Data-centre operators link each server to a switch in the same rack or the next one. For such short hops they want a passive copper cable with an SFP+ plug at each end, cheaper than optics. The host equalises the signal and reads from the plug what is fitted.

Technicians swap cables live from the aisle, among full rows of ports, without tools. The plug must click home, hold when the cable is snagged, and come out without disturbing its neighbours. It must also close the cage mouth against radio noise. The air is dry, 0 to 70 °C.

The plug enters a standard cage (SFF-8432), 14 × 8.95 mm inside. This fixes the body at 13.55 × 8.55 mm, 47.5 mm from stop to nose. Underneath, the last 10.4 mm is open, 11.9 mm wide and 5.4 mm high. The cage's tab takes a catch of at most 2.65 × 2.6 mm, 0.65 mm high, 2.5 mm from the stop. The host connector (SFF-8071) takes a contact edge 9.2 × 1.0 mm, 2.25 mm above the underside and 3.2 mm inside the nose, with up to 40 N.

The maker is a cable-assembly shop. Its tools open along one straight line, without moving side cores, and plugs are closed by hand at benches.

| Target | Value |
|---|---|
| Volume | 100,000 cables a year |
| Link | 10 Gb/s over 5 m |
| Differential impedance in the plug | 90 to 110 ohm |
| Hold against a cable pull | 90 N |
| Force to insert / extract | 18 N / 12.5 N at most |
| Shield contact force, each side of the plug | 4 to 9 N |
| Cable bend radius, at four diameters | 20 mm at most |
| Width behind the panel | 14 mm at most |
| Reach behind the panel, handle pulled | 65 mm at most |
| Mass of one plug | 30 g at most |
| Factory cost, complete cable | 15 US dollars at most |

**Design reasoning**

**What a snag, a finger and a cage ask**

Three loads matter. A snagged cable pulls with 90 N, and that force must reach the cage's tab without opening the catch. A finger pulls with at most 12.5 N, and must first free the catch. The host connector pushes the card back with up to 40 N. Dimensions below use x from the cage stop towards the nose and z up from the underside.

**How thick the cable may be**

Thicker wire loses less signal over 5 m, but makes a stiffer cable. With 26 AWG pairs the cable is 4.4 mm across, so four diameters is 17.6 mm. A 24 AWG conductor is 1.26 times as thick. The cable grows nearly in step, to about 5.4 mm, and needs 21 to 22 mm, which is over the limit. I take 26 AWG, which also uses less copper. The price is signal margin at the full 5 m.

**A case that opens where the tools do**

A one-piece tube would shield best, but its long cavity needs a core pulled along the plug while the underside's pockets open downwards. That is a moving side core. Two shells, parted at z 4.5 and drafted away from the seam, need none.

Plated plastic would be lighter, but it shields only where the plating is sound. Zinc die casting, nickel plated, shields throughout and comes out of the tool nearly finished. Only the pin holes need drilling, which serves the cost target. Floor and roof are mostly 0.8 mm thick, which keeps a plug near 25 g.

Beside the host opening only 0.6 to 0.8 mm of wall is left, so no screw fits there. The lower shell therefore carries a bridge over the nose, and the upper shell's tongue hooks 1.4 mm under it. Two M1.6 screws close the rear block. Small crush ribs, 0.04 mm higher than the play, take it up at the tongue, and four pips do the same on the card.

**A catch that the pull cannot open**

A tooth that lifts straight up needs parallel guides, but cast walls have draft. The resulting play would let the tooth cock under 90 N. A rocker on a 1 mm pin needs only a drilled hole in shell and latch.

The pin lies at z −0.25, within the height of the tooth's rear face, which runs from 0 to −0.65. At worst the pull passes 0.4 mm from the pin and tries to open the latch with 90 × 0.4 = 36 N·mm. Even a low friction of 0.1 at the tooth, 4.9 mm from the pin, resists with 44 N·mm, and the springs add about 6.

The tooth's root is 4.4 mm², so it shears at 90/4.4 = 20 MPa. The pin, in double shear, sees 90/(2 × 0.785) = 57 MPa. The latch's nose is 4.8 × 1.1 mm just behind the tooth. With the pull at the tooth's tip, tension and bending there add up to 90/5.3 + 90 × 1.2/0.97 = 128 MPa. Cast zinc yields at about 220 MPa when cool, but heat weakens it and the tooth's root is a sharp corner. That corner needs a radius, and its stress at 70 °C must be worked out.

**A ring in a 14 mm lane**

A swinging wire handle needs finger room beside the port, where the neighbours are. A nylon pull tab brings a ring out above the cable instead. Its slider lies under the rear block, two arms rise round the cable, and the neck passes 0.3 mm above a straight cable.

Pulling the ring 1.7 mm draws a rounded bar up a 43 degree ramp on the latch's tail. The latch turns 10 degrees. The tooth is level with the underside after about 1.2 mm of travel and ends 0.2 mm above it. Two lugs then stop the slider, and further pull draws out the plug. The shoulders bear 12.5/(2 × 0.85 × 1.2) = 6 MPa.

Two coil springs press the tooth out, with about 0.8 N each. They cannot hold the ring home, since the latch rests on the lugs by then. A springy nylon arm could do that, but it would relax at 70 °C. A third steel spring does it, with 1 N at rest and 0.87 × 2.9 = 2.5 N at full pull. With the ramp and friction, I estimate 4 to 5 N at the ring.

The ring's 1.25 mm section leaves an 11.4 mm opening inside the lane. It will draw oval under a hard tug. Taken as a plain circle, its sides see 0.18 × 12.5 × 6.35/0.19 = 75 MPa, near dry nylon's yield and above moist nylon's. The section must grow in height.

**Closing the cage mouth**

Cast zinc cannot act as a spring, so a band of 0.15 mm stainless spring strip wraps the body. It has four fingers on top, three on each side and two wide ones underneath, clear of the latch. They span 14.5 mm free, so each side finger bends about 0.26 mm in the cage.

With a rigid root, a finger 2.9 mm long and about 1.8 mm wide has 3 × 190,000 × (1.8 × 0.15³/12)/2.9³ = 12 N/mm, so three would press with 9 N. The snapped-on band also gives. I estimate 4.5 N on each side and 6 N on top and underneath. A plug forced hard against one wall may yield the corners of the slits, which are still sharp and must be rounded.

**From braid to contacts**

The braid is folded back over the jacket, wrapped in copper tape and held by a brass ferrule crimped six-sided. The ferrule sits in a matching pocket, which takes pull and twist. Behind it, a rib in both shells squeezes the braid from 4.8 to 4.4 mm, a second path to earth. Its spring is the PVC jacket, which relaxes at 70 °C.

The card is four-layer FR4, 1.0 mm thick, with a 9.2 mm tongue. Two staggered notches sit on keys of the lower shell, take the mating force and let the card in one way only. Even one key alone presses with just 40/(0.95 × 0.9) = 47 MPa, and FR4 bears over 200. Contacts of three lengths make ground first, then power, then signals, as live swapping needs. A memory chip holds the identity. The model has only the bare card so far, without layers, contacts or chip. A moulded PBT comb keeps the wire pairs at their pads' pitch, and resin covers the joints.

**Making 200,000 plugs a year**

The volume pays for dies. Shells and latch are die cast, the tab and comb are injection moulded, and the band comes from a progressive die. The ferrule is parted off 6 × 5 mm tube. Screws form their own threads in cored holes, so nothing is tapped. Cable, pins, screws, heat-shrink sleeve and resin are bought.

**Putting it together**

1. Thread sleeve and ferrule on the cable, strip it, fold back and tape the braid, crimp and shrink.
2. Solder the wires to the card, held by the comb, and cover the joints.
3. Tilt the slider into the lower shell. Add the springs and latch from below, and press in the pin.
4. Pass the cable end between the tab's arms and seat it.
5. Hook the upper shell under the bridge, close it and drive two screws.
6. Spread the band over the nose until it snaps in, then stick on the labels.

**Check against the brief**

| Target | Verdict |
|---|---|
| 100,000 cables a year | To be tested; the processes suit it, but the rate of hand assembly is unproven |
| 10 Gb/s over 5 m | To be tested; the thin wire is the weak spot |
| 90 to 110 ohm | To be worked out once the card's tracks are drawn, then tested |
| 90 N hold | To be tested; the stresses worked out above stay under 130 MPa without the notch at the tooth, and the crimp's grip is unproven |
| Insert 18 N, extract 12.5 N | To be tested; finger friction is about 0.2 × 21 = 4 N, and the connector adds its own |
| Shield contact 4 to 9 N | To be tested; the sides are estimated near the lower limit, and noise leaking at the cage mouth is still to be measured |
| Bend radius 20 mm | Met, 17.6 mm |
| Width 14 mm | Open; 13.95 mm nominal over the ring leaves only 0.05 mm for moulding tolerance, usually ±0.1 mm, and the nylon's swelling, so the ring must be narrower |
| Reach 65 mm | Met, 55 mm with the ring pulled |
| Plug 30 g | Met, about 25 g |
| 0 to 70 °C | To be tested, mainly for adhesives, resin and the braid's clamp |
| Cost 15 dollars | Not costed yet, which must be done before release; thin cable, tools without side cores, untapped holes and only two screws per plug serve it |
| Cage and connector sizes | Met at nominal size, except in the rear corners of the connector opening, where the upper shell has a 0.6 mm radius; these must be cleared and the fit there tested |

design.py (build123d, millimetres) builds the pieces and their assembly, and ends with product, the parts list, where each made piece names the folder of its shop programs. Its other words: bodies: what moves as one, the first standing still; joins: how the copies of a body hold; joints: a tree, each at 0 in the pose drawn; flexible: thin and springy; stops: copies that meet at the end of a range; followers: pushed along until they touch; springs: their two ends; cables: drawn only; order: each copy with the way it comes from, and how far; show: about six seconds of the product at work; stands: false if it is held, hung or bolted down; mounted: what a wall, door or bench holds; set: formed after fitting; yearly: how many are made in a year; spec: the ratings, loads, sizes and flows of such a product; tools: tool points with their payload.

FILE: design.py
"""SFP+ passive twinax cable: two like plugs, each with a pull ring that draws in its latch tooth."""
from functools import cache
from math import asin, atan2, cos, degrees, hypot, radians, sin, tan

from build123d import *

# In a plug, x runs from the cage stop to the nose, and z up from the module's underside.

# Module outline, SFF-8432
WIDTH, HEIGHT, LENGTH = 13.55, 8.55, 47.5
OPEN_X, OPEN_W, OPEN_H = 37.1, 11.95, 5.4  # clear width up to the top of the host's connector
TOOTH_X, TOOTH_L, TOOTH_W, TOOTH_H = 2.5, 2.6, 2.6, 0.65

# Shells
SEAM, DRAFT, CORE_DRAFT, LEAST_DRAFT, EDGE_R, BODY_R = 4.5, 1, 2, 0.5, 0.25, 0.4
BLOCK_X, BLOCK_W, BLOCK_TOP, BLOCK_BOTTOM, REAR_DRAFT = -10.6, 13.8, 10.3, -1.4, 3
STEP_FOOT, STEP_TOP = -9.4, -9.7
LEDGE_X, LEDGE_TOP = -11.8, 1.9
BRIDGE_X, BRIDGE_Z, SEAM_R = 44.4, 6.5, 0.9
LEAD_L, LEAD_H, HEEL_H = 1.5, 0.7, 0.4
TONGUE_L, TONGUE_W, TONGUE_TOP = 1.4, 11.2, 7.5
WALL, ROOM_X, ROOM_W, DECK, LIP_X = 0.9, -2, 11.9, 3.1, 13
RELIEF, THROAT_W, THROAT_TOP = 0.2, 10.6, 7.4  # room for the skirt's fingers to flex, and the narrower hollow inside it
PLAY, CLOSE_PLAY, RECESS, SIDE_RECESS = 0.1, 0.05, 0.1, 0.06
CRUSH, CRUSH_W, CRUSH_X, CRUSH_Y, TONGUE_RIB_Y = 0.04, 0.4, (20, 35.5), 5.3, 4.5  # ribs that yield as the shells are shut
SCREW_X, SCREW_Y, SCREW_SEAT, SCREW_D, SCREW_L, POCKET_D = -6.5, 5.25, 9.2, 1.6, 8, 3.8
HEAD_D, HEAD_H = 2.8, 0.8  # JCIS 10-70, pan head type 3
PILOT_D, PILOT_DEPTH = 1.5, 4  # cored for thread-forming screws

# Latch and slider
PIN_X, PIN_Z, PIN_D, PIN_L = -2.4, -0.25, 1, 13
PIN_HOLE, PIN_LEAD, KNURL_D, KNURL_L = 1.05, 1.5, 1.15, 2
HUB_R, LATCH_W, TAIL_X, TAIL_T, NOSE_W, NOSE_TOP, NOSE_TIP, NOSE_ROOF = 1.1, 7.3, -9.85, 0.7, 4.8, 1.1, 0.7, 2.25
SLIDER_W, SLIDER_T, SLIDER_X, WAIST_W, SIDE_PLAY = 7.1, 1.2, -1.1, 5.1, 0.15
BAR_X, BAR_L, BAR_R, CAM_W, CAM_TOP, RAMP = -8.1, 0.9, 0.4, 2, 2.45, 43
LUG_X, LUG_L, STROKE = -6.6, 1.3, 1.7
SPRING_X, SPRING_Y, SPRING_D, SPRING_WIRE, SPRING_L, SPRING_FREE = 1.2, 1.4, 1.7, 0.2, 2.7, 3.5
RETURN_X, RETURN_D, RETURN_WIRE, RETURN_L, RETURN_FREE = -6.5, 1.6, 0.22, 4.6, 5.8  # the slider's own spring
LATCH_TOP = PIN_Z + HUB_R
SLIDER_Z = LATCH_TOP + PLAY
CEILING = SLIDER_Z + SLIDER_T + PLAY
RETURN_Z = LATCH_TOP + CLOSE_PLAY + RETURN_D / 2
# The latch swings until its tip meets the roof of its recess; the slider's stroke stops short of that.
TIP = (TOOTH_X + TOOTH_L - PIN_X, NOSE_TIP - PIN_Z)
SWING = degrees(asin((NOSE_ROOF - PIN_Z) / hypot(*TIP)) - atan2(TIP[1], TIP[0]))

# Cable and its ends
CABLE_D, CABLE_Z = 4.4, 6
BOOT_D, BOOT_X, BOOT_END, SQUEEZE = 5.3, -21.5, -9, 0.08
BRAID_D, CLAMP_D, CLAMP_X, CLAMP_L, SADDLE_W = 4.8, 4.4, -8.6, 1.7, 6.8  # the shells squeeze the folded braid into the jacket
FERRULE_D, FERRULE_BORE, FERRULE_L, FERRULE_LEAD = 6, 5, 4, 0.2  # before crimping
CRIMP_AF = 5.25  # after crimping, with the bore closed to the clamp's size
WIRE_D, WIRE_PITCH, SOLDER_X, SOLDER_L = 0.4, 1, 23.2, 2  # 26 AWG
PAIR_W, PAIR_H, PAIR_Y, PAIR_END = 2.6, 1.2, 2.4, 22  # two insulated wires with the drain beside them
FORMER_X, FORMER_L, FORMER_WALL, RESIN_END = 17.5, 4, 0.7, 26
FERRULE_X = CLAMP_X + CLAMP_L + PLAY
FOIL_Y = PAIR_Y + WIRE_D / 2
FORMER_W = 2 * (FOIL_Y + FORMER_WALL) + PAIR_W

# Pull tab; its neck lies just over a straight cable, and it keeps within the 14 that SFF-8432 gives a port
BOW_X, NECK_X, NECK_T, NECK_TILT, RING_TILT = -12.5, -35, 1, 3, 6
RING_X, RING_L, RING_W, RING_FRONT_R, RING_CORNER = -40.5, 12, 12.7, 18, 2
RING_WIRE = 1.25
PAD_W, PAD_T, PAD_H = 5, 1, 2
ARM_OUTSIDE = [(-16.5, 5.6), (-23, 6.8), (-29.5, 6.4), (-34, 4.8), (-37.5, 3.3), (-39.3, 3.6), (-40.4, 4.6), (-41.7, 5.6)]
EYE_X, EYE_L, EYE_W = -23.5, 21, 10
NECK_Z = CABLE_Z + CABLE_D / 2 + 0.3 + NECK_T / 2
RING_Z = NECK_Z + (NECK_X - RING_X) * tan(radians(NECK_TILT))

# EMI skirt; its band lies sunk in the shells all round, and its fingers span the 14.55 of SFF-8432
SKIRT_T, SKIRT_R, SKIRT_W, SKIRT_H, SKIRT_END, SKIRT_VEE, VEE_Y = 0.15, 0.6, 13.45, 8.35, 11, 9.6, 5.8
SKIRT_X, FINGER_ROOT = 3.8, 3.6
FINGER_CREST, FINGER_TIP, FINGER_RISE, FINGER_FALL = 0.7, 0.2, 0.55, 0.1
FINGER_SLOT, FINGER_TAPER, FINGER_R = 0.2, 0.35, 0.4
TOP_FINGERS, TOP_PITCH, SIDE_FINGERS, SIDE_PITCH = 4, 3, 3, 2.35
FLAP_Y, UNDER_Y, UNDER_PITCH = 2.65, 4.35, 3.4
HOOK_X, HOOK_L, HOOK_Y, HOOK_LEG, HOOK_ANGLE, KEEL_W = 6.6, 3.6, 2.15, 0.65, 60, 2.2
SKIRT_Z = (HEIGHT - SKIRT_H) / 2

# Paddle card, SFF-8071
CARD_Z, CARD_T, CARD_EDGE, CARD_TONGUE, CARD_BEVEL = 2.25, 1, 44.3, 9.2, 0.3
CARD_X, CARD_W, CARD_SEAT = 17, 11.6, 9.5
KEYS, KEY_R = [(28.5, CARD_W / 2), (32, -CARD_W / 2)], 1  # staggered, so the card fits one way only
CARD_TOP = CARD_Z + CARD_T

# Labels
LABEL_X, LABEL_L, LABEL_T, LABEL_R = 26.9, 28.6, 0.05, 1.2
TOP_LABEL_W, SIDE_LABEL_W, SIDE_LABEL_Z = 11.2, 6.6, 4.1


def lean(height, angle=DRAFT):
    return abs(height) * tan(radians(angle))


def rear_x(z):
    """The lower shell's rear face, which goes on downward as the shut-off that opens the slider's slot."""
    return BLOCK_X + (z - LEDGE_TOP) * tan(radians(REAR_DRAFT))


def pad(x0, x1, width, z0, z1, draft=CORE_DRAFT, corner=0.0, edge=0.0, y=0.0):
    """A drafted pad or pocket, full size at z0 and narrowing to z1, with round corners and a round far edge."""
    with BuildPart() as p:
        with BuildSketch(Plane(((x0 + x1) / 2, y, z0), (1, 0, 0), (0, 0, z1 - z0))):
            RectangleRounded(x1 - x0, width, corner) if corner else Rectangle(x1 - x0, width)
        extrude(amount=abs(z1 - z0), taper=draft)
        if edge:
            fillet(p.edges().group_by(Axis.Z)[-1 if z1 > z0 else 0], edge)
    return p.part


def side_view(points, width, rounds=()):
    """An outline of (x, z) points drawn across the plug; rounds are (point's number, radius)."""
    with BuildPart() as p:
        with BuildSketch(Plane.XZ) as s:
            Polygon(*points, align=None)
            for i, radius in rounds:
                fillet(s.vertices().sort_by_distance((*points[i], 0))[0], radius)
        extrude(amount=width / 2, both=True)
    return p.part


def barrel(x0, x1, width, z0, z1, top_r, bottom_r):
    """A length of both shells' outside, widest at the seam."""
    with BuildPart() as p:
        with BuildSketch(Plane.YZ.offset(x0)) as s:
            half = [(width / 2 - lean(z - SEAM), z) for z in (z0, SEAM, z1)]
            Polygon(*half, *[(-y, z) for y, z in half[::-1]], align=None)
            fillet(s.vertices().group_by(Axis.Y)[-1], top_r)
            fillet(s.vertices().group_by(Axis.Y)[0], bottom_r)
        extrude(amount=x1 - x0)
    return p.part


@cache
def envelope():
    """The outside of both shells: rear block, relief under the fingers, seat of the skirt, body."""
    front, heights = SKIRT_END + PLAY, (BLOCK_BOTTOM - 1, SEAM, BLOCK_TOP + 1)
    label = [LABEL_X + side * (LABEL_L / 2 + PLAY) for side in (-1, 1)]
    with BuildPart() as p:
        add(barrel(LEDGE_X - 1, 1, BLOCK_W, BLOCK_BOTTOM, BLOCK_TOP, EDGE_R, EDGE_R))
        add(side_view([*[(-lean(z - SEAM, LEAST_DRAFT), z) for z in heights], (2, heights[-1]), (2, heights[0])], BLOCK_W + 1), mode=Mode.SUBTRACT)
        for x0, x1, sunk in [(-1, FINGER_ROOT, SKIRT_T + RELIEF), (FINGER_ROOT, front, SKIRT_T)]:
            add(barrel(x0, x1, SKIRT_W - 2 * sunk, SKIRT_Z + sunk, SKIRT_Z + SKIRT_H - sunk, SKIRT_R, SKIRT_R))
        # The side label's recess runs out at both edges, so that the dies need no slides
        for x0, x1, sunk in [(front, label[0], 0), (*label, SIDE_RECESS), (label[1], LENGTH + 1, 0)]:
            add(Pos(0, sunk / 2, 0) * barrel(x0, x1, WIDTH - sunk, 0, HEIGHT, BODY_R, EDGE_R))
        with BuildSketch(Plane.XY.offset(HEIGHT)):
            Polygon((SKIRT_VEE + PLAY, 0), (front, -VEE_Y), (front, VEE_Y), align=None)
        extrude(amount=-WALL)
        with BuildSketch(Plane.XY.offset(HEIGHT - RECESS)), Locations((LABEL_X, 0)):
            RectangleRounded(LABEL_L + 2 * PLAY, TOP_LABEL_W + 2 * PLAY, LABEL_R + PLAY)
        extrude(amount=1, mode=Mode.SUBTRACT)
    return p.part


def cradle(opening):
    # The cable's bed, open upward (1) or downward (-1): round for the sleeve, narrow on the braid, six-sided for the ferrule
    mouth = CABLE_Z if opening > 0 else SEAM
    with BuildPart() as p:
        for x0, x1, d, six_sided in [(LEDGE_X, ROOM_X + 1, CLAMP_D, False), (LEDGE_X, CLAMP_X, BOOT_D - SQUEEZE, False),
                                     (FERRULE_X - PLAY, FERRULE_X + FERRULE_L + 2 * PLAY, CRIMP_AF + PLAY, True)]:
            with BuildPart():
                with BuildSketch(Plane.YZ.offset(x0)), Locations((0, CABLE_Z)):
                    half = RegularPolygon(d / 2, 6, major_radius=False).radius if six_sided else Circle(d / 2).radius
                    flare = half + lean(2, 3)
                    Polygon((-half, 0), (half, 0), (flare, 2 * opening), (-flare, 2 * opening), align=None)
                extrude(amount=x1 - x0)
                add(pad(x0, x1, BLOCK_W, mouth, mouth - 5 * opening, DRAFT), mode=Mode.INTERSECT)
    return p.part


def host_opening(end, top):
    return pad(OPEN_X, end, OPEN_W + 2 * lean(OPEN_H, LEAST_DRAFT), 0, top, LEAST_DRAFT)


def lower_casting():
    with BuildPart() as p:
        add(envelope())
        add(side_view([(rear_x(CABLE_Z), CABLE_Z), (BLOCK_X, LEDGE_TOP), (LEDGE_X, LEDGE_TOP), (LEDGE_X, LATCH_TOP),
                       (BLOCK_X + 0.1, LATCH_TOP), (BLOCK_X + 0.2, BLOCK_BOTTOM + 0.5), (BLOCK_X + 1.2, BLOCK_BOTTOM - 0.5),
                       (LENGTH - 4 * LEAD_L, -HEEL_H), (LENGTH - lean(SEAM), HEEL_H), (LENGTH, SEAM),
                       (LENGTH - lean(SEAM), HEIGHT - LEAD_H), (LENGTH - 2 * LEAD_L, HEIGHT + LEAD_H),
                       (BRIDGE_X + lean(SEAM), HEIGHT + LEAD_H), (BRIDGE_X, SEAM), (STEP_FOOT, SEAM), (STEP_TOP, CABLE_Z)],
                      BLOCK_W + 1, [(2, 0.3), (3, 0.3), (8, 0.6), (13, SEAM_R)]), mode=Mode.INTERSECT)
        # Opening for the host connector, and the pocket under the bridge for the upper shell's tongue
        add(host_opening(LENGTH + 1, BRIDGE_Z), mode=Mode.SUBTRACT)
        add(host_opening(BRIDGE_X + TONGUE_L + 0.4, TONGUE_TOP + PLAY), mode=Mode.SUBTRACT)
        # Deck, card ledges, floor and the sill under the card
        add(pad(ROOM_X, SKIRT_END, THROAT_W, SEAM, DECK, corner=0.6), mode=Mode.SUBTRACT)
        add(pad(TOOTH_X + TOOTH_L + 1.3, LIP_X, THROAT_W, SEAM, CARD_Z), mode=Mode.SUBTRACT)
        add(pad(SKIRT_END + WALL, OPEN_X + 2, ROOM_W, SEAM, CARD_Z), mode=Mode.SUBTRACT)
        add(pad(LIP_X, OPEN_X - WALL, CARD_SEAT, CARD_Z, WALL - RECESS, corner=1, edge=0.4), mode=Mode.SUBTRACT)
        add(pad(OPEN_X - 3, OPEN_X + 2, CARD_SEAT, CARD_Z, CARD_Z - 0.3), mode=Mode.SUBTRACT)
        with BuildSketch(Plane.XY.offset(CARD_Z)):
            with Locations(*KEYS):
                Circle(KEY_R - CLOSE_PLAY)
            Rectangle(2 * LENGTH, ROOM_W + WALL, mode=Mode.INTERSECT)  # the keys end within the walls
        extrude(amount=CARD_T - PLAY, taper=DRAFT)
        # A saddle carries the braid's clamp up to the cable's axis; pilots for the screws
        add(pad(STEP_TOP - PLAY, CLAMP_X + CLAMP_L - PLAY, SADDLE_W, SEAM, CABLE_Z))
        add(cradle(1), mode=Mode.SUBTRACT)
        with BuildSketch(Plane.XY.offset(SEAM)), Locations((SCREW_X, SCREW_Y), (SCREW_X, -SCREW_Y)):
            Circle(PILOT_D / 2)
        extrude(amount=-PILOT_DEPTH, taper=DRAFT, mode=Mode.SUBTRACT)
        # Underside: the ledge that carries the slider, the channel for slider and latch, the stop lugs
        channel = SLIDER_W + 2 * SIDE_PLAY
        add(pad(LEDGE_X, BLOCK_X + 1, channel + 2 * WALL, LATCH_TOP + 0.4, LATCH_TOP - WALL, 0))
        add(pad(LEDGE_X - 1, BLOCK_X + 1, channel, CEILING, LATCH_TOP, 0), mode=Mode.SUBTRACT)
        mouth = channel + 2 * lean(CEILING - BLOCK_BOTTOM, REAR_DRAFT)
        add(pad(rear_x(BLOCK_BOTTOM), 0.3, mouth, BLOCK_BOTTOM, CEILING, REAR_DRAFT, corner=0.6, edge=0.3), mode=Mode.SUBTRACT)
        add(pad(-1.5, TOOTH_X + TOOTH_L + 0.4, NOSE_W + 4 * SIDE_PLAY, 0, NOSE_ROOF, corner=0.6, edge=0.2), mode=Mode.SUBTRACT)
        add(pad(TAIL_X - PLAY, BAR_X - 0.5, CAM_W + 4 * SIDE_PLAY, CEILING, CAM_TOP + PLAY), mode=Mode.SUBTRACT)
        for side in (-1, 1):
            add(pad(LUG_X, LUG_X + LUG_L, 1.4, CEILING, LATCH_TOP, DRAFT, y=side * (WAIST_W / 2 + SIDE_PLAY + 0.7)))
        # Groove and post for the slider's spring, and the latch springs' pockets in their tower
        add(pad(RETURN_X, RETURN_X + RETURN_L + PLAY, RETURN_D + 2 * PLAY, CEILING, RETURN_Z + RETURN_D / 2 + CLOSE_PLAY), mode=Mode.SUBTRACT)
        add(pad(BAR_X + BAR_L + CLOSE_PLAY, RETURN_X, RETURN_D - PLAY, CEILING, SLIDER_Z, LEAST_DRAFT))
        add(pad(SPRING_X - 2, SPRING_X + 1.9, 2 * SPRING_Y + 3.8, DECK, SEAM, corner=1.5))
        with BuildSketch(Plane.XY.offset(CEILING)), Locations((SPRING_X - PLAY, SPRING_Y), (SPRING_X - PLAY, -SPRING_Y)):
            Circle(SPRING_D / 2 + 0.25)
        extrude(amount=NOSE_TOP + SPRING_L - CEILING, taper=CORE_DRAFT, mode=Mode.SUBTRACT)
        # Slots for the skirt's hooks, and between them a keel on which the cage's tab slides
        seat, slot = SKIRT_Z + SKIRT_T, FLAP_Y - 2 * PLAY - KEEL_W / 2
        add(pad(TOOTH_X + TOOTH_L + 0.4, SKIRT_END + 1, KEEL_W, seat, 0))
        for side in (-1, 1):
            add(pad(HOOK_X - CLOSE_PLAY, HOOK_X + HOOK_L + CLOSE_PLAY, slot, seat, seat + HOOK_LEG + PLAY, y=side * (KEEL_W + slot) / 2), mode=Mode.SUBTRACT)
    return p.part


def make_lower_shell():
    with BuildPart() as p:
        add(lower_casting())
        with Locations(Location((PIN_X, 0, PIN_Z), (90, 0, 0))):
            Hole(PIN_HOLE / 2)
    return p.part


def make_upper_shell():
    front, roof, tongue_z = BRIDGE_X - PLAY, HEIGHT - WALL, BRIDGE_Z + PLAY
    rear = rear_x(CABLE_Z)
    with BuildPart() as p:
        add(envelope())
        add(side_view([(rear, CABLE_Z + PLAY), (STEP_TOP + PLAY, CABLE_Z + PLAY), (STEP_FOOT + PLAY, SEAM), (front, SEAM),
                       (front - lean(BLOCK_TOP + 1 - SEAM), BLOCK_TOP + 1), (rear + lean(BLOCK_TOP + 1 - CABLE_Z), BLOCK_TOP + 1)],
                      BLOCK_W + 1, [(3, SEAM_R)]), mode=Mode.INTERSECT)
        chamfer(p.edges().filter_by(Axis.Y).group_by(Axis.Z)[-1], 0.2)
        # A lip that enters the lower shell and closes the seam, and the hollow
        add(pad(LIP_X, OPEN_X, ROOM_W - 2 * PLAY, SEAM, CARD_TOP + PLAY))
        add(pad(ROOM_X, SKIRT_END + WALL, THROAT_W, SEAM, THROAT_TOP, corner=0.6, edge=0.4), mode=Mode.SUBTRACT)
        add(pad(SKIRT_END - 1, OPEN_X - WALL, CARD_SEAT + 0.3, CARD_TOP, roof, corner=0.6, edge=0.4), mode=Mode.SUBTRACT)
        add(pad(OPEN_X - 2, OPEN_X + 1, CARD_SEAT - 0.8, CARD_TOP, CARD_TOP + 0.3), mode=Mode.SUBTRACT)
        nose = OPEN_W + 2 * lean(OPEN_H - SEAM, CORE_DRAFT)
        add(pad(OPEN_X, front + 1, nose, SEAM, tongue_z, corner=0.6), mode=Mode.SUBTRACT)
        add(pad(OPEN_X, front - WALL, nose, SEAM, roof, corner=0.6, edge=0.4), mode=Mode.SUBTRACT)
        add(pad(STEP_TOP - 2 * PLAY, CLAMP_X + CLAMP_L + PLAY, SADDLE_W + 2 * PLAY, SEAM, CABLE_Z + PLAY), mode=Mode.SUBTRACT)
        add(cradle(-1), mode=Mode.SUBTRACT)
        # The tongue hooks under the bridge, where two wedge ribs draw the seam shut; four pips clamp the card
        tip, crest = BRIDGE_X + TONGUE_L, TONGUE_TOP + PLAY + CRUSH
        add(pad(front - WALL / 2, tip, TONGUE_W, tongue_z, TONGUE_TOP))
        with Locations((0, TONGUE_RIB_Y), (0, -TONGUE_RIB_Y)):
            add(side_view([(front - PLAY, TONGUE_TOP), (tip - PLAY, TONGUE_TOP), (tip - WALL, crest), (front - PLAY, crest)], CRUSH_W))
        with BuildSketch(Plane.XY.offset(CARD_TOP + PLAY)), Locations(*[(x, side * CRUSH_Y) for x in CRUSH_X for side in (-1, 1)]):
            Circle(CRUSH_W * 0.75)
        extrude(amount=-PLAY - CRUSH, taper=40)
        # Open-sided pockets for the screw heads, and cored holes
        with BuildSketch(Plane.XY.offset(SCREW_SEAT)):
            for side in (-1, 1):
                SlotCenterPoint((SCREW_X, side * (SCREW_Y + 2)), (SCREW_X, side * SCREW_Y), POCKET_D)
        extrude(amount=BLOCK_TOP - SCREW_SEAT, taper=-CORE_DRAFT, mode=Mode.SUBTRACT)
        with BuildSketch(Plane.XY.offset(SEAM)), Locations((SCREW_X, SCREW_Y), (SCREW_X, -SCREW_Y)):
            Circle(SCREW_D / 2 + 0.25)
        extrude(amount=SCREW_SEAT - SEAM, taper=1.5, mode=Mode.SUBTRACT)
    return p.part


def latch_casting():
    # A rocker: tooth and spring seats ahead of the pin, a ramp for the slider's bar behind it
    tip = TOOTH_X + TOOTH_L
    touch_x = BAR_X + BAR_R - BAR_R * sin(radians(RAMP))
    touch_z = SLIDER_Z + BAR_R - BAR_R * cos(radians(RAMP))
    ramp = [(touch_x - (z - touch_z) / tan(radians(RAMP)), z) for z in (LATCH_TOP, CAM_TOP)]
    with BuildPart() as p:
        with BuildSketch(Plane.XZ):
            with Locations((PIN_X, PIN_Z)):
                Circle(HUB_R)
            Polygon((PIN_X, LATCH_TOP), (TAIL_X, LATCH_TOP), (TAIL_X, LATCH_TOP - TAIL_T), (PIN_X, PIN_Z - 0.8), align=None)
        extrude(amount=LATCH_W / 2, both=True)
        add(side_view([(PIN_X, LATCH_TOP), (PIN_X, PIN_Z - 0.8), (PIN_X + HUB_R, PIN_Z - 0.7), (-0.5, -0.5), (-0.1, 0), (tip, 0),
                       (tip, NOSE_TIP), (TOOTH_X, NOSE_TOP), (-0.3, NOSE_TOP), (SLIDER_X + 0.2, 0.5)], NOSE_W, [(9, 0.3)]))
        with BuildPart():
            add(side_view([(TOOTH_X, 0), (TOOTH_X, -TOOTH_H), (TOOTH_X + 0.8, -TOOTH_H), (tip, 0)], TOOTH_W))
            with BuildSketch():
                Polygon((TOOTH_X, -TOOTH_W / 2), (tip, -0.4), (tip, 0.4), (TOOTH_X, TOOTH_W / 2), align=None)
            extrude(amount=2, both=True, mode=Mode.INTERSECT)
        add(side_view([*ramp, (TAIL_X + PLAY, CAM_TOP), (TAIL_X, LATCH_TOP)], CAM_W))
        with BuildSketch(Plane.XY.offset(NOSE_TOP)), Locations((SPRING_X, SPRING_Y), (SPRING_X, -SPRING_Y)):
            Circle(SPRING_D / 2 - SPRING_WIRE - PLAY)
        extrude(amount=0.5, taper=10)
    return p.part

def make_latch():
    with BuildPart() as p:
        add(latch_casting())
        with Locations(Location((PIN_X, -LATCH_W / 2, PIN_Z), (90, 0, 0))):
            CounterSinkHole(PIN_HOLE / 2, PIN_LEAD / 2, counter_sink_angle=90)
    return p.part


def tab_path(side=0):
    """The top (1), middle or underside (-1) of the pull tab seen from the side: slider, rise round the cable, neck."""
    low, high = SLIDER_Z + (1 + side) * SLIDER_T / 2, NECK_Z + side * NECK_T / 2
    slope = Vector(-cos(radians(NECK_TILT)), sin(radians(NECK_TILT)))
    with BuildLine() as path:
        Line((SLIDER_X + 10, low), (BOW_X, low))
        Spline((BOW_X, low), (NECK_X, high), tangents=[(-1, 0), slope])
        Line((NECK_X, high), Vector(NECK_X, high) + slope * 30)
    return path.wire()


def make_pull_tab():
    ring_plane = Plane((RING_X, 0, RING_Z)).rotated((0, RING_TILT, 0))
    with BuildPart() as p:
        # Slider, arms and neck: the plan cut from the curved band
        with BuildSketch(Plane.XZ):
            with BuildLine():
                low, high = tab_path(-1), tab_path(1)
                add([low, high])
                Line(low @ 0, high @ 0)
                Line(low @ 1, high @ 1)
            make_face()
        extrude(amount=RING_W, both=True)
        with BuildSketch():
            with BuildLine():
                Polyline((SLIDER_X, 0), (SLIDER_X, SLIDER_W / 2), (BOW_X, SLIDER_W / 2))
                Spline((BOW_X, SLIDER_W / 2), *ARM_OUTSIDE)
                ThreePointArc(ARM_OUTSIDE[-1], (RING_X - 0.3, 3), (RING_X, 0))
                mirror(about=Plane.XZ)
            make_face()
            with Locations((EYE_X, 0)):
                Ellipse(EYE_L / 2, EYE_W / 2, mode=Mode.SUBTRACT)
            # Notches on the stop lugs
            with Locations(*[(LUG_X + (LUG_L + STROKE) / 2, side * SLIDER_W / 2) for side in (-1, 1)]):
                Rectangle(LUG_L + STROKE, SLIDER_W - WAIST_W, mode=Mode.SUBTRACT)
            # Window for the return spring and its post
            with Locations((BAR_X + BAR_L, 0)):
                Rectangle(RETURN_X + RETURN_L - BAR_X - BAR_L, RETURN_D + 2 * PLAY, align=(Align.MIN, Align.CENTER), mode=Mode.SUBTRACT)
        extrude(amount=BLOCK_TOP + 2, mode=Mode.INTERSECT)
        # Window for the latch's ramp, with the rounded bar that rides on it
        add(side_view([(TAIL_X - 0.6, CEILING), (TAIL_X - 0.6, LATCH_TOP), (BAR_X + BAR_L, LATCH_TOP), (BAR_X + BAR_L, SLIDER_Z),
                       (BAR_X, SLIDER_Z), (BAR_X, CEILING)], CAM_W + 4 * SIDE_PLAY, [(4, BAR_R)]), mode=Mode.SUBTRACT)
        # Ring and finger pad
        with BuildSketch(ring_plane, mode=Mode.PRIVATE) as ring:
            with Locations((RING_W / 2 - RING_L, 0)):
                Circle(RING_W / 2)
                Rectangle(RING_L, RING_W, align=(Align.MIN, Align.CENTER))
            with Locations((-RING_FRONT_R, 0)):
                Circle(RING_FRONT_R, mode=Mode.INTERSECT)
            fillet([v for v in ring.vertices() if abs(v.Y) > 1 and v.X > -3], RING_CORNER)
        path = ring.sketch.wire()
        with BuildSketch(Plane(path @ 0, z_dir=path % 0)):
            Circle(RING_WIRE / 2)
        sweep(path=path)
        with BuildSketch(ring_plane):
            with Locations((RING_W / 2 - RING_L, 0)):
                Circle(RING_W / 2 + PLAY)
                Circle(RING_W / 2 + PLAY - PAD_T, mode=Mode.SUBTRACT)
            with Locations((-RING_L, 0)):
                Rectangle(PAD_W, PAD_W, mode=Mode.INTERSECT)
        extrude(amount=PAD_H, dir=(0, 0, -1))
    return p.part


def leaf(points, width):
    """A bent strip of the skirt, whose upper face runs through (x, z) points."""
    with BuildPart() as p:
        with BuildSketch(Plane.XZ):
            with BuildLine():
                FilletPolyline(*[(x, z - SKIRT_T / 2) for x, z in points], radius=SKIRT_R + SKIRT_T / 2)
            trace(line_width=SKIRT_T)
        extrude(amount=width / 2, both=True)
    return p.part


def finger(pitch):
    """One tapered spring finger of the skirt, arched up from the outer face at z = 0."""
    root = (pitch - FINGER_SLOT) / 2
    with BuildPart() as p:
        add(leaf([(SKIRT_X, 0), (FINGER_ROOT, 0), (FINGER_CREST, FINGER_RISE), (FINGER_TIP, FINGER_RISE - FINGER_FALL)], pitch))
        with BuildSketch() as s:
            Polygon((SKIRT_X, -root), (SKIRT_X, root), (FINGER_TIP, root - FINGER_TAPER), (FINGER_TIP, FINGER_TAPER - root), align=None)
            fillet(s.vertices().group_by(Axis.X)[0], FINGER_R)
        extrude(amount=1, both=True, mode=Mode.INTERSECT)
    return p.part


def make_skirt():
    y, low, top = (SKIRT_W - SKIRT_T) / 2, SKIRT_Z + SKIRT_T / 2, SKIRT_Z + SKIRT_H
    hook = (HOOK_Y - HOOK_LEG * cos(radians(HOOK_ANGLE)), low + HOOK_LEG * sin(radians(HOOK_ANGLE)))
    half = [hook, (HOOK_Y, low), (y, low), (y, top - SKIRT_T / 2)]
    with BuildPart() as p:
        with BuildSketch(Plane.YZ.offset(SKIRT_X)):
            with BuildLine():
                FilletPolyline(*half, *[(-a, b) for a, b in half[::-1]], radius=SKIRT_R + SKIRT_T / 2)
            trace(line_width=SKIRT_T)
        extrude(amount=SKIRT_END - SKIRT_X)
        with BuildSketch(Plane.XY.offset(top)):
            Polygon((SKIRT_VEE, 0), (SKIRT_END, -VEE_Y), (SKIRT_END, VEE_Y), align=None)
        extrude(amount=-1, mode=Mode.SUBTRACT)
        # Each end is cut back to a hook, which snaps into its slot and stops the band both ways
        for x0, x1 in [(SKIRT_X, HOOK_X), (HOOK_X + HOOK_L, SKIRT_END)]:
            add(pad(x0, x1, 2 * FLAP_Y, 0, SEAM, 0), mode=Mode.SUBTRACT)
        with Locations((0, 0, top)), GridLocations(0, TOP_PITCH, 1, TOP_FINGERS):
            add(finger(TOP_PITCH))
        for side in (-1, 1):
            with Locations(Location((0, side * SKIRT_W / 2, HEIGHT / 2), (-90 * side, 0, 0))), GridLocations(0, SIDE_PITCH, 1, SIDE_FINGERS):
                add(finger(SIDE_PITCH))
            # A wide finger on each side of the latch
            with Locations(Location((0, side * UNDER_Y, SKIRT_Z), (180, 0, 0))):
                add(finger(UNDER_PITCH))
    return p.part


def card_outline():
    with BuildSketch() as s:
        half = [(CARD_X, CARD_W / 2), (OPEN_X, CARD_W / 2), (OPEN_X, CARD_TONGUE / 2), (CARD_EDGE, CARD_TONGUE / 2)]
        Polygon(*[(x, -y) for x, y in half], *half[::-1], align=None)
        fillet([v for v in s.vertices() if v.X < CARD_EDGE - 1], 0.5)
        chamfer(s.vertices().group_by(Axis.X)[-1], CARD_BEVEL)
        with Locations(*KEYS):
            Circle(KEY_R, mode=Mode.SUBTRACT)
    return s.sketch


def make_card():
    # The bare paddle card; its tongue is that of SFF-8071
    with BuildPart() as p:
        extrude(card_outline(), amount=CARD_T)
        add(side_view([(0, 0), (CARD_EDGE - CARD_BEVEL, 0), (CARD_EDGE, CARD_BEVEL), (CARD_EDGE, CARD_T - CARD_BEVEL),
                       (CARD_EDGE - CARD_BEVEL, CARD_T), (0, CARD_T)], WIDTH), mode=Mode.INTERSECT)
    return p.part


def make_pair_former():
    # A comb that grips both pairs and holds them down on the card, in line with their pads
    with BuildPart() as p:
        add(pad(0, FORMER_L, FORMER_W, 0, PAIR_H + FORMER_WALL, DRAFT, corner=0.4, edge=0.3))
        for side in (-1, 1):
            add(pad(-1, FORMER_L + 1, PAIR_W, 0, PAIR_H, DRAFT, edge=0.4, y=side * FOIL_Y), mode=Mode.SUBTRACT)
        add(pad(FORMER_WALL, FORMER_L - FORMER_WALL, 1.2, 0, PAIR_H, corner=0.3), mode=Mode.SUBTRACT)
    return p.part


def make_joint_cover():
    # A bead of resin that parts the bare wires and takes the strain off their joints
    with BuildPart() as p:
        add(pad(FORMER_X + FORMER_L, RESIN_END, FORMER_W, CARD_TOP, CARD_TOP + PAIR_H + 0.4, 5, corner=0.6, edge=0.4))
        add(Pos(0, 0, CABLE_Z) * make_cable_end(), mode=Mode.SUBTRACT)
    return p.part


def ferrule_blank():
    with BuildPart() as p:
        Cylinder(FERRULE_D / 2, FERRULE_L, align=(Align.CENTER, Align.CENTER, Align.MIN))
        with Locations((0, 0, FERRULE_L)):
            CounterSinkHole(FERRULE_BORE / 2, FERRULE_BORE / 2 + FERRULE_LEAD, counter_sink_angle=90)
    return p.part


def make_ferrule():
    # The blank, crimped six-sided onto the folded braid; its flats stop twist and its ends stop pull and push
    with BuildPart() as p:
        with BuildSketch():
            RegularPolygon(CRIMP_AF / 2, 6, major_radius=False, rotation=30)
        extrude(amount=FERRULE_L)
        with Locations((0, 0, FERRULE_L)):
            CounterSinkHole(CLAMP_D / 2, CLAMP_D / 2 + FERRULE_LEAD, counter_sink_angle=90)
    return p.part


def make_strain_relief():
    """A length of heat-shrink tube, as shrunk on the jacket."""
    with BuildPart() as p:
        with BuildSketch(Plane.YZ.offset(BOOT_X)):
            Circle(BOOT_D / 2)
            Circle(CABLE_D / 2, mode=Mode.SUBTRACT)
        extrude(amount=BOOT_END - BOOT_X)
        fillet(p.faces().sort_by(Axis.X)[0].outer_wire().edges(), 0.3)
    return p.part


@cache
def make_cable_end():
    # The stripped end of the bought cable, as clamp and crimp squeeze it: jacket, folded braid under copper tape, two foiled pairs
    cut, pair_z, wire_z = FERRULE_X + FERRULE_L, CARD_TOP + PAIR_H / 2 - CABLE_Z, CARD_TOP + WIRE_D / 2 - CABLE_Z
    with BuildPart() as p:
        for x0, x1, d in [(BOOT_X - 0.5, BOOT_END, CABLE_D), (BOOT_END, CLAMP_X - PLAY, BRAID_D),
                          (CLAMP_X - PLAY, cut, CLAMP_D)]:
            with BuildSketch(Plane.YZ.offset(x0)):
                Circle(d / 2)
            extrude(amount=x1 - x0)
        for side in (-1, 1):
            for x, y, z in [(cut, 0, side * 0.62), (SPRING_X + 2, 1.4, side * 0.5), (CARD_X - 1, FOIL_Y, pair_z), (PAIR_END, FOIL_Y, pair_z)]:
                with BuildSketch(Plane.YZ.offset(x)), Locations((side * y, z)):
                    SlotOverall(PAIR_W, PAIR_H)
            loft(ruled=True)
            for start, end in [(-0.5, -0.5), (0.5, 0.5), (1.2, 1.5)]:
                for x, y, z in [(PAIR_END, start, pair_z), (SOLDER_X, end, wire_z), (SOLDER_X + SOLDER_L, end, wire_z)]:
                    with BuildSketch(Plane.YZ.offset(x)), Locations((side * (PAIR_Y + y * WIRE_PITCH), z)):
                        Circle(WIRE_D / 2)
                loft(ruled=True)
    return p.part


def make_label(width):
    with BuildPart() as p:
        with BuildSketch():
            RectangleRounded(LABEL_L, width, LABEL_R)
        extrude(amount=LABEL_T)
    return p.part


def make_top_label():
    return make_label(TOP_LABEL_W)


def make_side_label():
    return make_label(SIDE_LABEL_W)


def coil(outer, wire, length):
    with BuildPart() as p:
        Cylinder(outer / 2, length, align=(Align.CENTER, Align.CENTER, Align.MIN))
        Hole(outer / 2 - wire)
    return p.part


def make_spring():
    return coil(SPRING_D, SPRING_WIRE, SPRING_L)


def make_slider_spring():
    return coil(RETURN_D, RETURN_WIRE, RETURN_L)


def make_pin():
    with BuildPart() as p:
        Cylinder(PIN_D / 2, PIN_L)
        chamfer(p.edges().filter_by(GeomType.CIRCLE), 0.1)
        with Locations((0, 0, (PIN_L - KNURL_L) / 2 - 0.2)):
            Cylinder(KNURL_D / 2, KNURL_L)
    return p.part


def make_screw():
    """Miniature pan head screw with a cross recess."""
    with BuildPart() as p:
        Cylinder(HEAD_D / 2, HEAD_H, align=(Align.CENTER, Align.CENTER, Align.MIN))
        fillet(p.edges().sort_by(Axis.Z)[-1], 0.4)
        Cylinder(SCREW_D / 2, SCREW_L, align=(Align.CENTER, Align.CENTER, Align.MAX))
        chamfer(p.edges().sort_by(Axis.Z)[0], 0.2)
        for turn in (0, 90):
            add(Rot(0, 0, turn) * side_view([(-0.8, HEAD_H), (-0.3, 0.1), (0.3, 0.1), (0.8, HEAD_H)], 0.35), mode=Mode.SUBTRACT)
    return p.part


PLUGS = [Location((0, 0, -BLOCK_BOTTOM)), Location((2.6, 29.8, -BLOCK_BOTTOM), (0, 0, 2.3))]

if __name__ == "__main__":
    lower, upper, latch, tab, skirt = make_lower_shell(), make_upper_shell(), make_latch(), make_pull_tab(), make_skirt()
    card, former, ferrule, boot, cable_end = make_card(), make_pair_former(), make_ferrule(), make_strain_relief(), make_cable_end()
    top_label, side_label, spring, pin, screw = make_top_label(), make_side_label(), make_spring(), make_pin(), make_screw()
    slider_spring, cover = make_slider_spring(), make_joint_cover()
    assembly = Compound(children=[
        *[plug * lower for plug in PLUGS],  # Lower shell
        *[plug * upper for plug in PLUGS],  # Upper shell
        *[plug * latch for plug in PLUGS],  # Latch
        *[plug * tab for plug in PLUGS],  # Pull tab
        *[plug * skirt for plug in PLUGS],  # EMI skirt
        *[plug * Pos(0, 0, CARD_Z) * card for plug in PLUGS],  # Paddle card
        *[plug * Pos(FORMER_X, 0, CARD_TOP) * former for plug in PLUGS],  # Pair former
        *[plug * cover for plug in PLUGS],  # Joint cover
        *[plug * Location((FERRULE_X, 0, CABLE_Z), (0, 90, 0)) * ferrule for plug in PLUGS],  # Crimp ferrule
        *[plug * Pos(0, 0, CABLE_Z) * boot for plug in PLUGS],  # Strain relief
        *[plug * Pos(0, 0, CABLE_Z) * cable_end for plug in PLUGS],  # Cable end
        *[plug * Pos(LABEL_X, 0, HEIGHT - RECESS) * top_label for plug in PLUGS],  # Top label
        *[plug * Location((LABEL_X, SIDE_RECESS - WIDTH / 2, SIDE_LABEL_Z), (90, 0, 0)) * side_label for plug in PLUGS],  # Side label
        *[plug * Pos(SPRING_X, y, NOSE_TOP) * spring for plug in PLUGS for y in (-SPRING_Y, SPRING_Y)],  # Latch spring
        *[plug * Location((RETURN_X, 0, RETURN_Z), (0, 90, 0)) * slider_spring for plug in PLUGS],  # Slider spring
        *[plug * Location((PIN_X, 0, PIN_Z), (90, 0, 0)) * pin for plug in PLUGS],  # Pivot pin
        *[plug * Pos(SCREW_X, y, SCREW_SEAT) * screw for plug in PLUGS for y in (-SCREW_Y, SCREW_Y)],  # Screw
    ])


def at(n, x, y, z):
    """A point of plug n, in the product's frame."""
    return list((PLUGS[n - 1] * Pos(x, y, z)).position)


def way(n, x, y, z):
    """A direction of plug n, in the product's frame."""
    return list(Vector(at(n, x, y, z)) - PLUGS[n - 1].position)


def steps(n):
    """The order of assembly of plug n."""
    def put(piece, direction, travel):
        return {"put": [f"{piece}-{n}"], "from": way(n, *direction), "travel": travel}

    up, down, back, tilt = (0, 0, 1), (0, 0, -1), (-1, 0, 0), 22
    return [
        put("Lower shell", up, 15),
        {**put("Pull tab", (-cos(radians(tilt)), 0, sin(radians(tilt))), 14),
         "turn": {"at": at(n, BLOCK_X, 0, SLIDER_Z + SLIDER_T / 2), "axis": way(n, 0, 1, 0), "angle": tilt}},
        put("Slider spring", down, 8),
        {"put": [f"Latch spring-{2 * n - 1}", f"Latch spring-{2 * n}"], "from": down, "travel": 8},
        put("Latch", down, 8),
        put("Pivot pin", (0, -1, 0), 14),
        # Sleeve and ferrule are threaded on before the jacket is stripped, and are shrunk and crimped in place
        {"group": f"end {n}", "steps": [{"put": [f"Cable end-{n}"]}, put("Crimp ferrule", back, 22), put("Strain relief", back, 16),
                                        put("Paddle card", down, 6), put("Pair former", up, 6),
                                        {"put": [f"Joint cover-{n}"], "in_place": "poured"}]},
        {"put": [f"@end {n}"], "from": up, "travel": 12},
        {"put": [f"Upper shell-{n}"], "turn": {"at": at(n, BRIDGE_X, 0, TONGUE_TOP), "axis": way(n, 0, 1, 0), "angle": 5},
         "path": [way(n, -1.8, 0, 0.2), [0, 0, 12]]},
        {"put": [f"Screw-{2 * n - 1}", f"Screw-{2 * n}"], "from": up, "travel": 12},
        put("EMI skirt", (1, 0, 0), 50),
        put("Top label", up, 5),
        put("Side label", (0, -1, 0), 5),
    ]


ENDS = (1, 2)
product = {
    "name": "SFP+ passive twinax cable, 10 Gb/s",
    "yearly": 100000,
    "pieces": {
        "Lower shell": {"folder": "lower_shell", "material": "zinc", "finish": "nickel"},
        "Upper shell": {"folder": "upper_shell", "material": "zinc", "finish": "nickel"},
        "Latch": {"folder": "latch", "material": "zinc", "finish": "nickel"},
        "Pull tab": {"folder": "pull_tab", "material": "PA6", "finish": "black plastic"},
        "EMI skirt": {"folder": "skirt", "material": "stainless spring steel 301", "finish": "stainless steel", "flexible": True},
        "Paddle card": {"folder": "card", "material": "FR4", "finish": "green"},
        "Pair former": {"folder": "pair_former", "material": "PBT-GF30 V0", "finish": "black plastic"},
        "Crimp ferrule": {"folder": "ferrule", "material": "brass C260", "finish": "nickel", "set": True},
        "Top label": {"folder": "top_label", "material": "PET", "finish": "white plastic"},
        "Side label": {"folder": "side_label", "material": "PET", "finish": "white plastic"},
        "Latch spring": {"folder": "spring", "material": "stainless steel 304", "finish": "stainless steel"},
        "Slider spring": {"folder": "slider_spring", "material": "stainless steel 304", "finish": "stainless steel"},
        "Strain relief": {"bought": "adhesive-lined polyolefin heat-shrink tube 6/2, cut to 12.5", "material": "LDPE", "finish": "black rubber"},
        "Joint cover": {"bought": "UV-curing potting resin", "material": "acrylic", "finish": "clear"},
        # The two cable ends are one bought cable, cut to length and stripped
        "Cable end": {"bought": "twinax cable 2 pairs 26 AWG 100 ohm, stripped end", "material": "PVC", "finish": "black rubber", "grams": 1.2},
        "Pivot pin": {"bought": "knurled hinge pin 1x13, hardened", "material": "stainless steel 420", "finish": "stainless steel"},
        "Screw": {"bought": "thread-forming pan head screw M1.6x8, cross recess, hardened", "material": "stainless steel 420", "finish": "stainless steel",
                  "threads": [{"male": True, "d": SCREW_D, "pitch": -0.35, "from": [0, 0, 0], "to": [0, 0, -SCREW_L]}]},
    },
    "bodies": {"plugs": ["Lower shell-1", "Lower shell-2"],
               **{f"tab {n}": [f"Pull tab-{n}"] for n in ENDS}, **{f"latch {n}": [f"Latch-{n}"] for n in ENDS}},
    # The screws clamp both shells round the taped braid, which earths it; the jacket under it is the spring. The sleeve is shrunk on
    "joins": [[f"{a}-{n}", f"{b}-{n}", how] for n in ENDS for a, b, how in [
        ("Pivot pin", "Lower shell", "press"), ("EMI skirt", "Lower shell", "snap"), ("Crimp ferrule", "Cable end", "crimp"),
        ("Strain relief", "Cable end", "press"), ("Cable end", "Paddle card", "solder"),
        ("Pair former", "Paddle card", "glue"), ("Joint cover", "Paddle card", "glue"),
        ("Top label", "Upper shell", "glue"), ("Side label", "Lower shell", "glue"), ("Side label", "Upper shell", "glue")]],
    "joints": [joint for n in ENDS for joint in (
        {"name": f"pull {n}", "type": "slide", "on": "plugs", "moves": f"tab {n}", "at": at(n, LUG_X, 0, SLIDER_Z + SLIDER_T / 2),
         "axis": way(n, -1, 0, 0), "range": [0, STROKE]},
        {"name": f"latch {n}", "type": "hinge", "on": "plugs", "moves": f"latch {n}", "at": at(n, PIN_X, 0, PIN_Z),
         "axis": way(n, 0, -1, 0), "range": [0, SWING]})],
    "stops": [{"joint": f"{joint} {n}", "at": value, "between": [f"{piece}-{n}", f"Lower shell-{n}"]}
              for n in ENDS for joint, value, piece in [("pull", 0, "Pull tab"), ("pull", STROKE, "Pull tab"),
                                                        ("latch", 0, "Latch"), ("latch", SWING, "Latch")]],
    "followers": [{"joint": f"latch {n}", "between": [f"Latch-{n}", f"Pull tab-{n}"], "toward": -1} for n in ENDS],
    "springs": [{"copy": f"Latch spring-{2 * n - 1 + i}", "from": [f"latch {n}", at(n, SPRING_X, y, NOSE_TOP)],
                 "to": ["plugs", at(n, SPRING_X, y, NOSE_TOP + SPRING_L)]} for n in ENDS for i, y in enumerate((-SPRING_Y, SPRING_Y))]
    + [{"copy": f"Slider spring-{n}", "from": ["plugs", at(n, RETURN_X, 0, RETURN_Z)],
        "to": [f"tab {n}", at(n, RETURN_X + RETURN_L, 0, RETURN_Z)]} for n in ENDS],
    "cables": [{"d": CABLE_D, "finish": "black rubber", "through": [["plugs", at(n, *point), way(n, *direction)] for n, point, direction in [
        (1, (BOOT_X - 0.5, 0, CABLE_Z), (-1, 0, 0)), (1, (NECK_X, 0, CABLE_Z), (-1, 0, 0)), (1, (-54, -2.3, 3.5), (-1, -0.1, -0.13)),
        (1, (-92, -6, 0.8), (-1, -0.1, 0)), (1, (-114, 13, 0.8), (0, 1, 0)), (2, (-94, 5, 0.8), (1, 0, 0)),
        (2, (-54, 0.5, 5), (1, -0.07, 0.1)), (2, (NECK_X, 0, CABLE_Z), (1, 0, 0)), (2, (BOOT_X - 0.5, 0, CABLE_Z), (1, 0, 0))]]}],
    "order": steps(1) + steps(2),
    "show": [{"move": {"pull 1": STROKE}, "seconds": 1}, {"move": {"pull 1": 0}, "seconds": 0.8},
             {"move": {"pull 2": STROKE}, "seconds": 1}, {"move": {"pull 2": 0}, "seconds": 0.8},
             {"move": {"pull 1": STROKE, "pull 2": STROKE}, "seconds": 1.4}, {"move": {"pull 1": 0, "pull 2": 0}, "seconds": 1}],
    # In use each plug is latched in a host's cage, not bolted; out of use it lies loose
    "stands": False,
    "mounted": ["Lower shell-1", "Lower shell-2"],

    "spec": {
        # Mate, swap and loads are stated for one plug and hold for both
        "mates": [["Lower shell-1", "SFP module"]],
        "swap": {"pull": [-1, 0, 0], "grip": "Pull tab-1", "release": "pull 1", "tools": False},
        "volts": 3.3, "celsius": [0, 70],
        "watts": 0.5,  # the rated most; the two EEPROMs take about 0.03
        "grams": 50,  # both plugs, without the cable between them
        "work": [{"drive": f"pull {n}", "by": "finger", "out": f"latch {n}", "travel": 10} for n in ENDS],
        "loads": [{"on": "Latch-1", "newtons": 90, "way": [1, 0, 0], "at": at(1, TOOTH_X, 0, -TOOTH_H / 2)},  # retention, SFF-8432
                  {"on": "Crimp ferrule-1", "newtons": 90, "way": [-1, 0, 0]},
                  {"on": "Paddle card-1", "newtons": 40, "way": [-1, 0, 0]},  # mating, SFF-8071
                  {"joint": "pull 1", "newtons": 12.5}],  # extraction, SFF-8432
    },
}
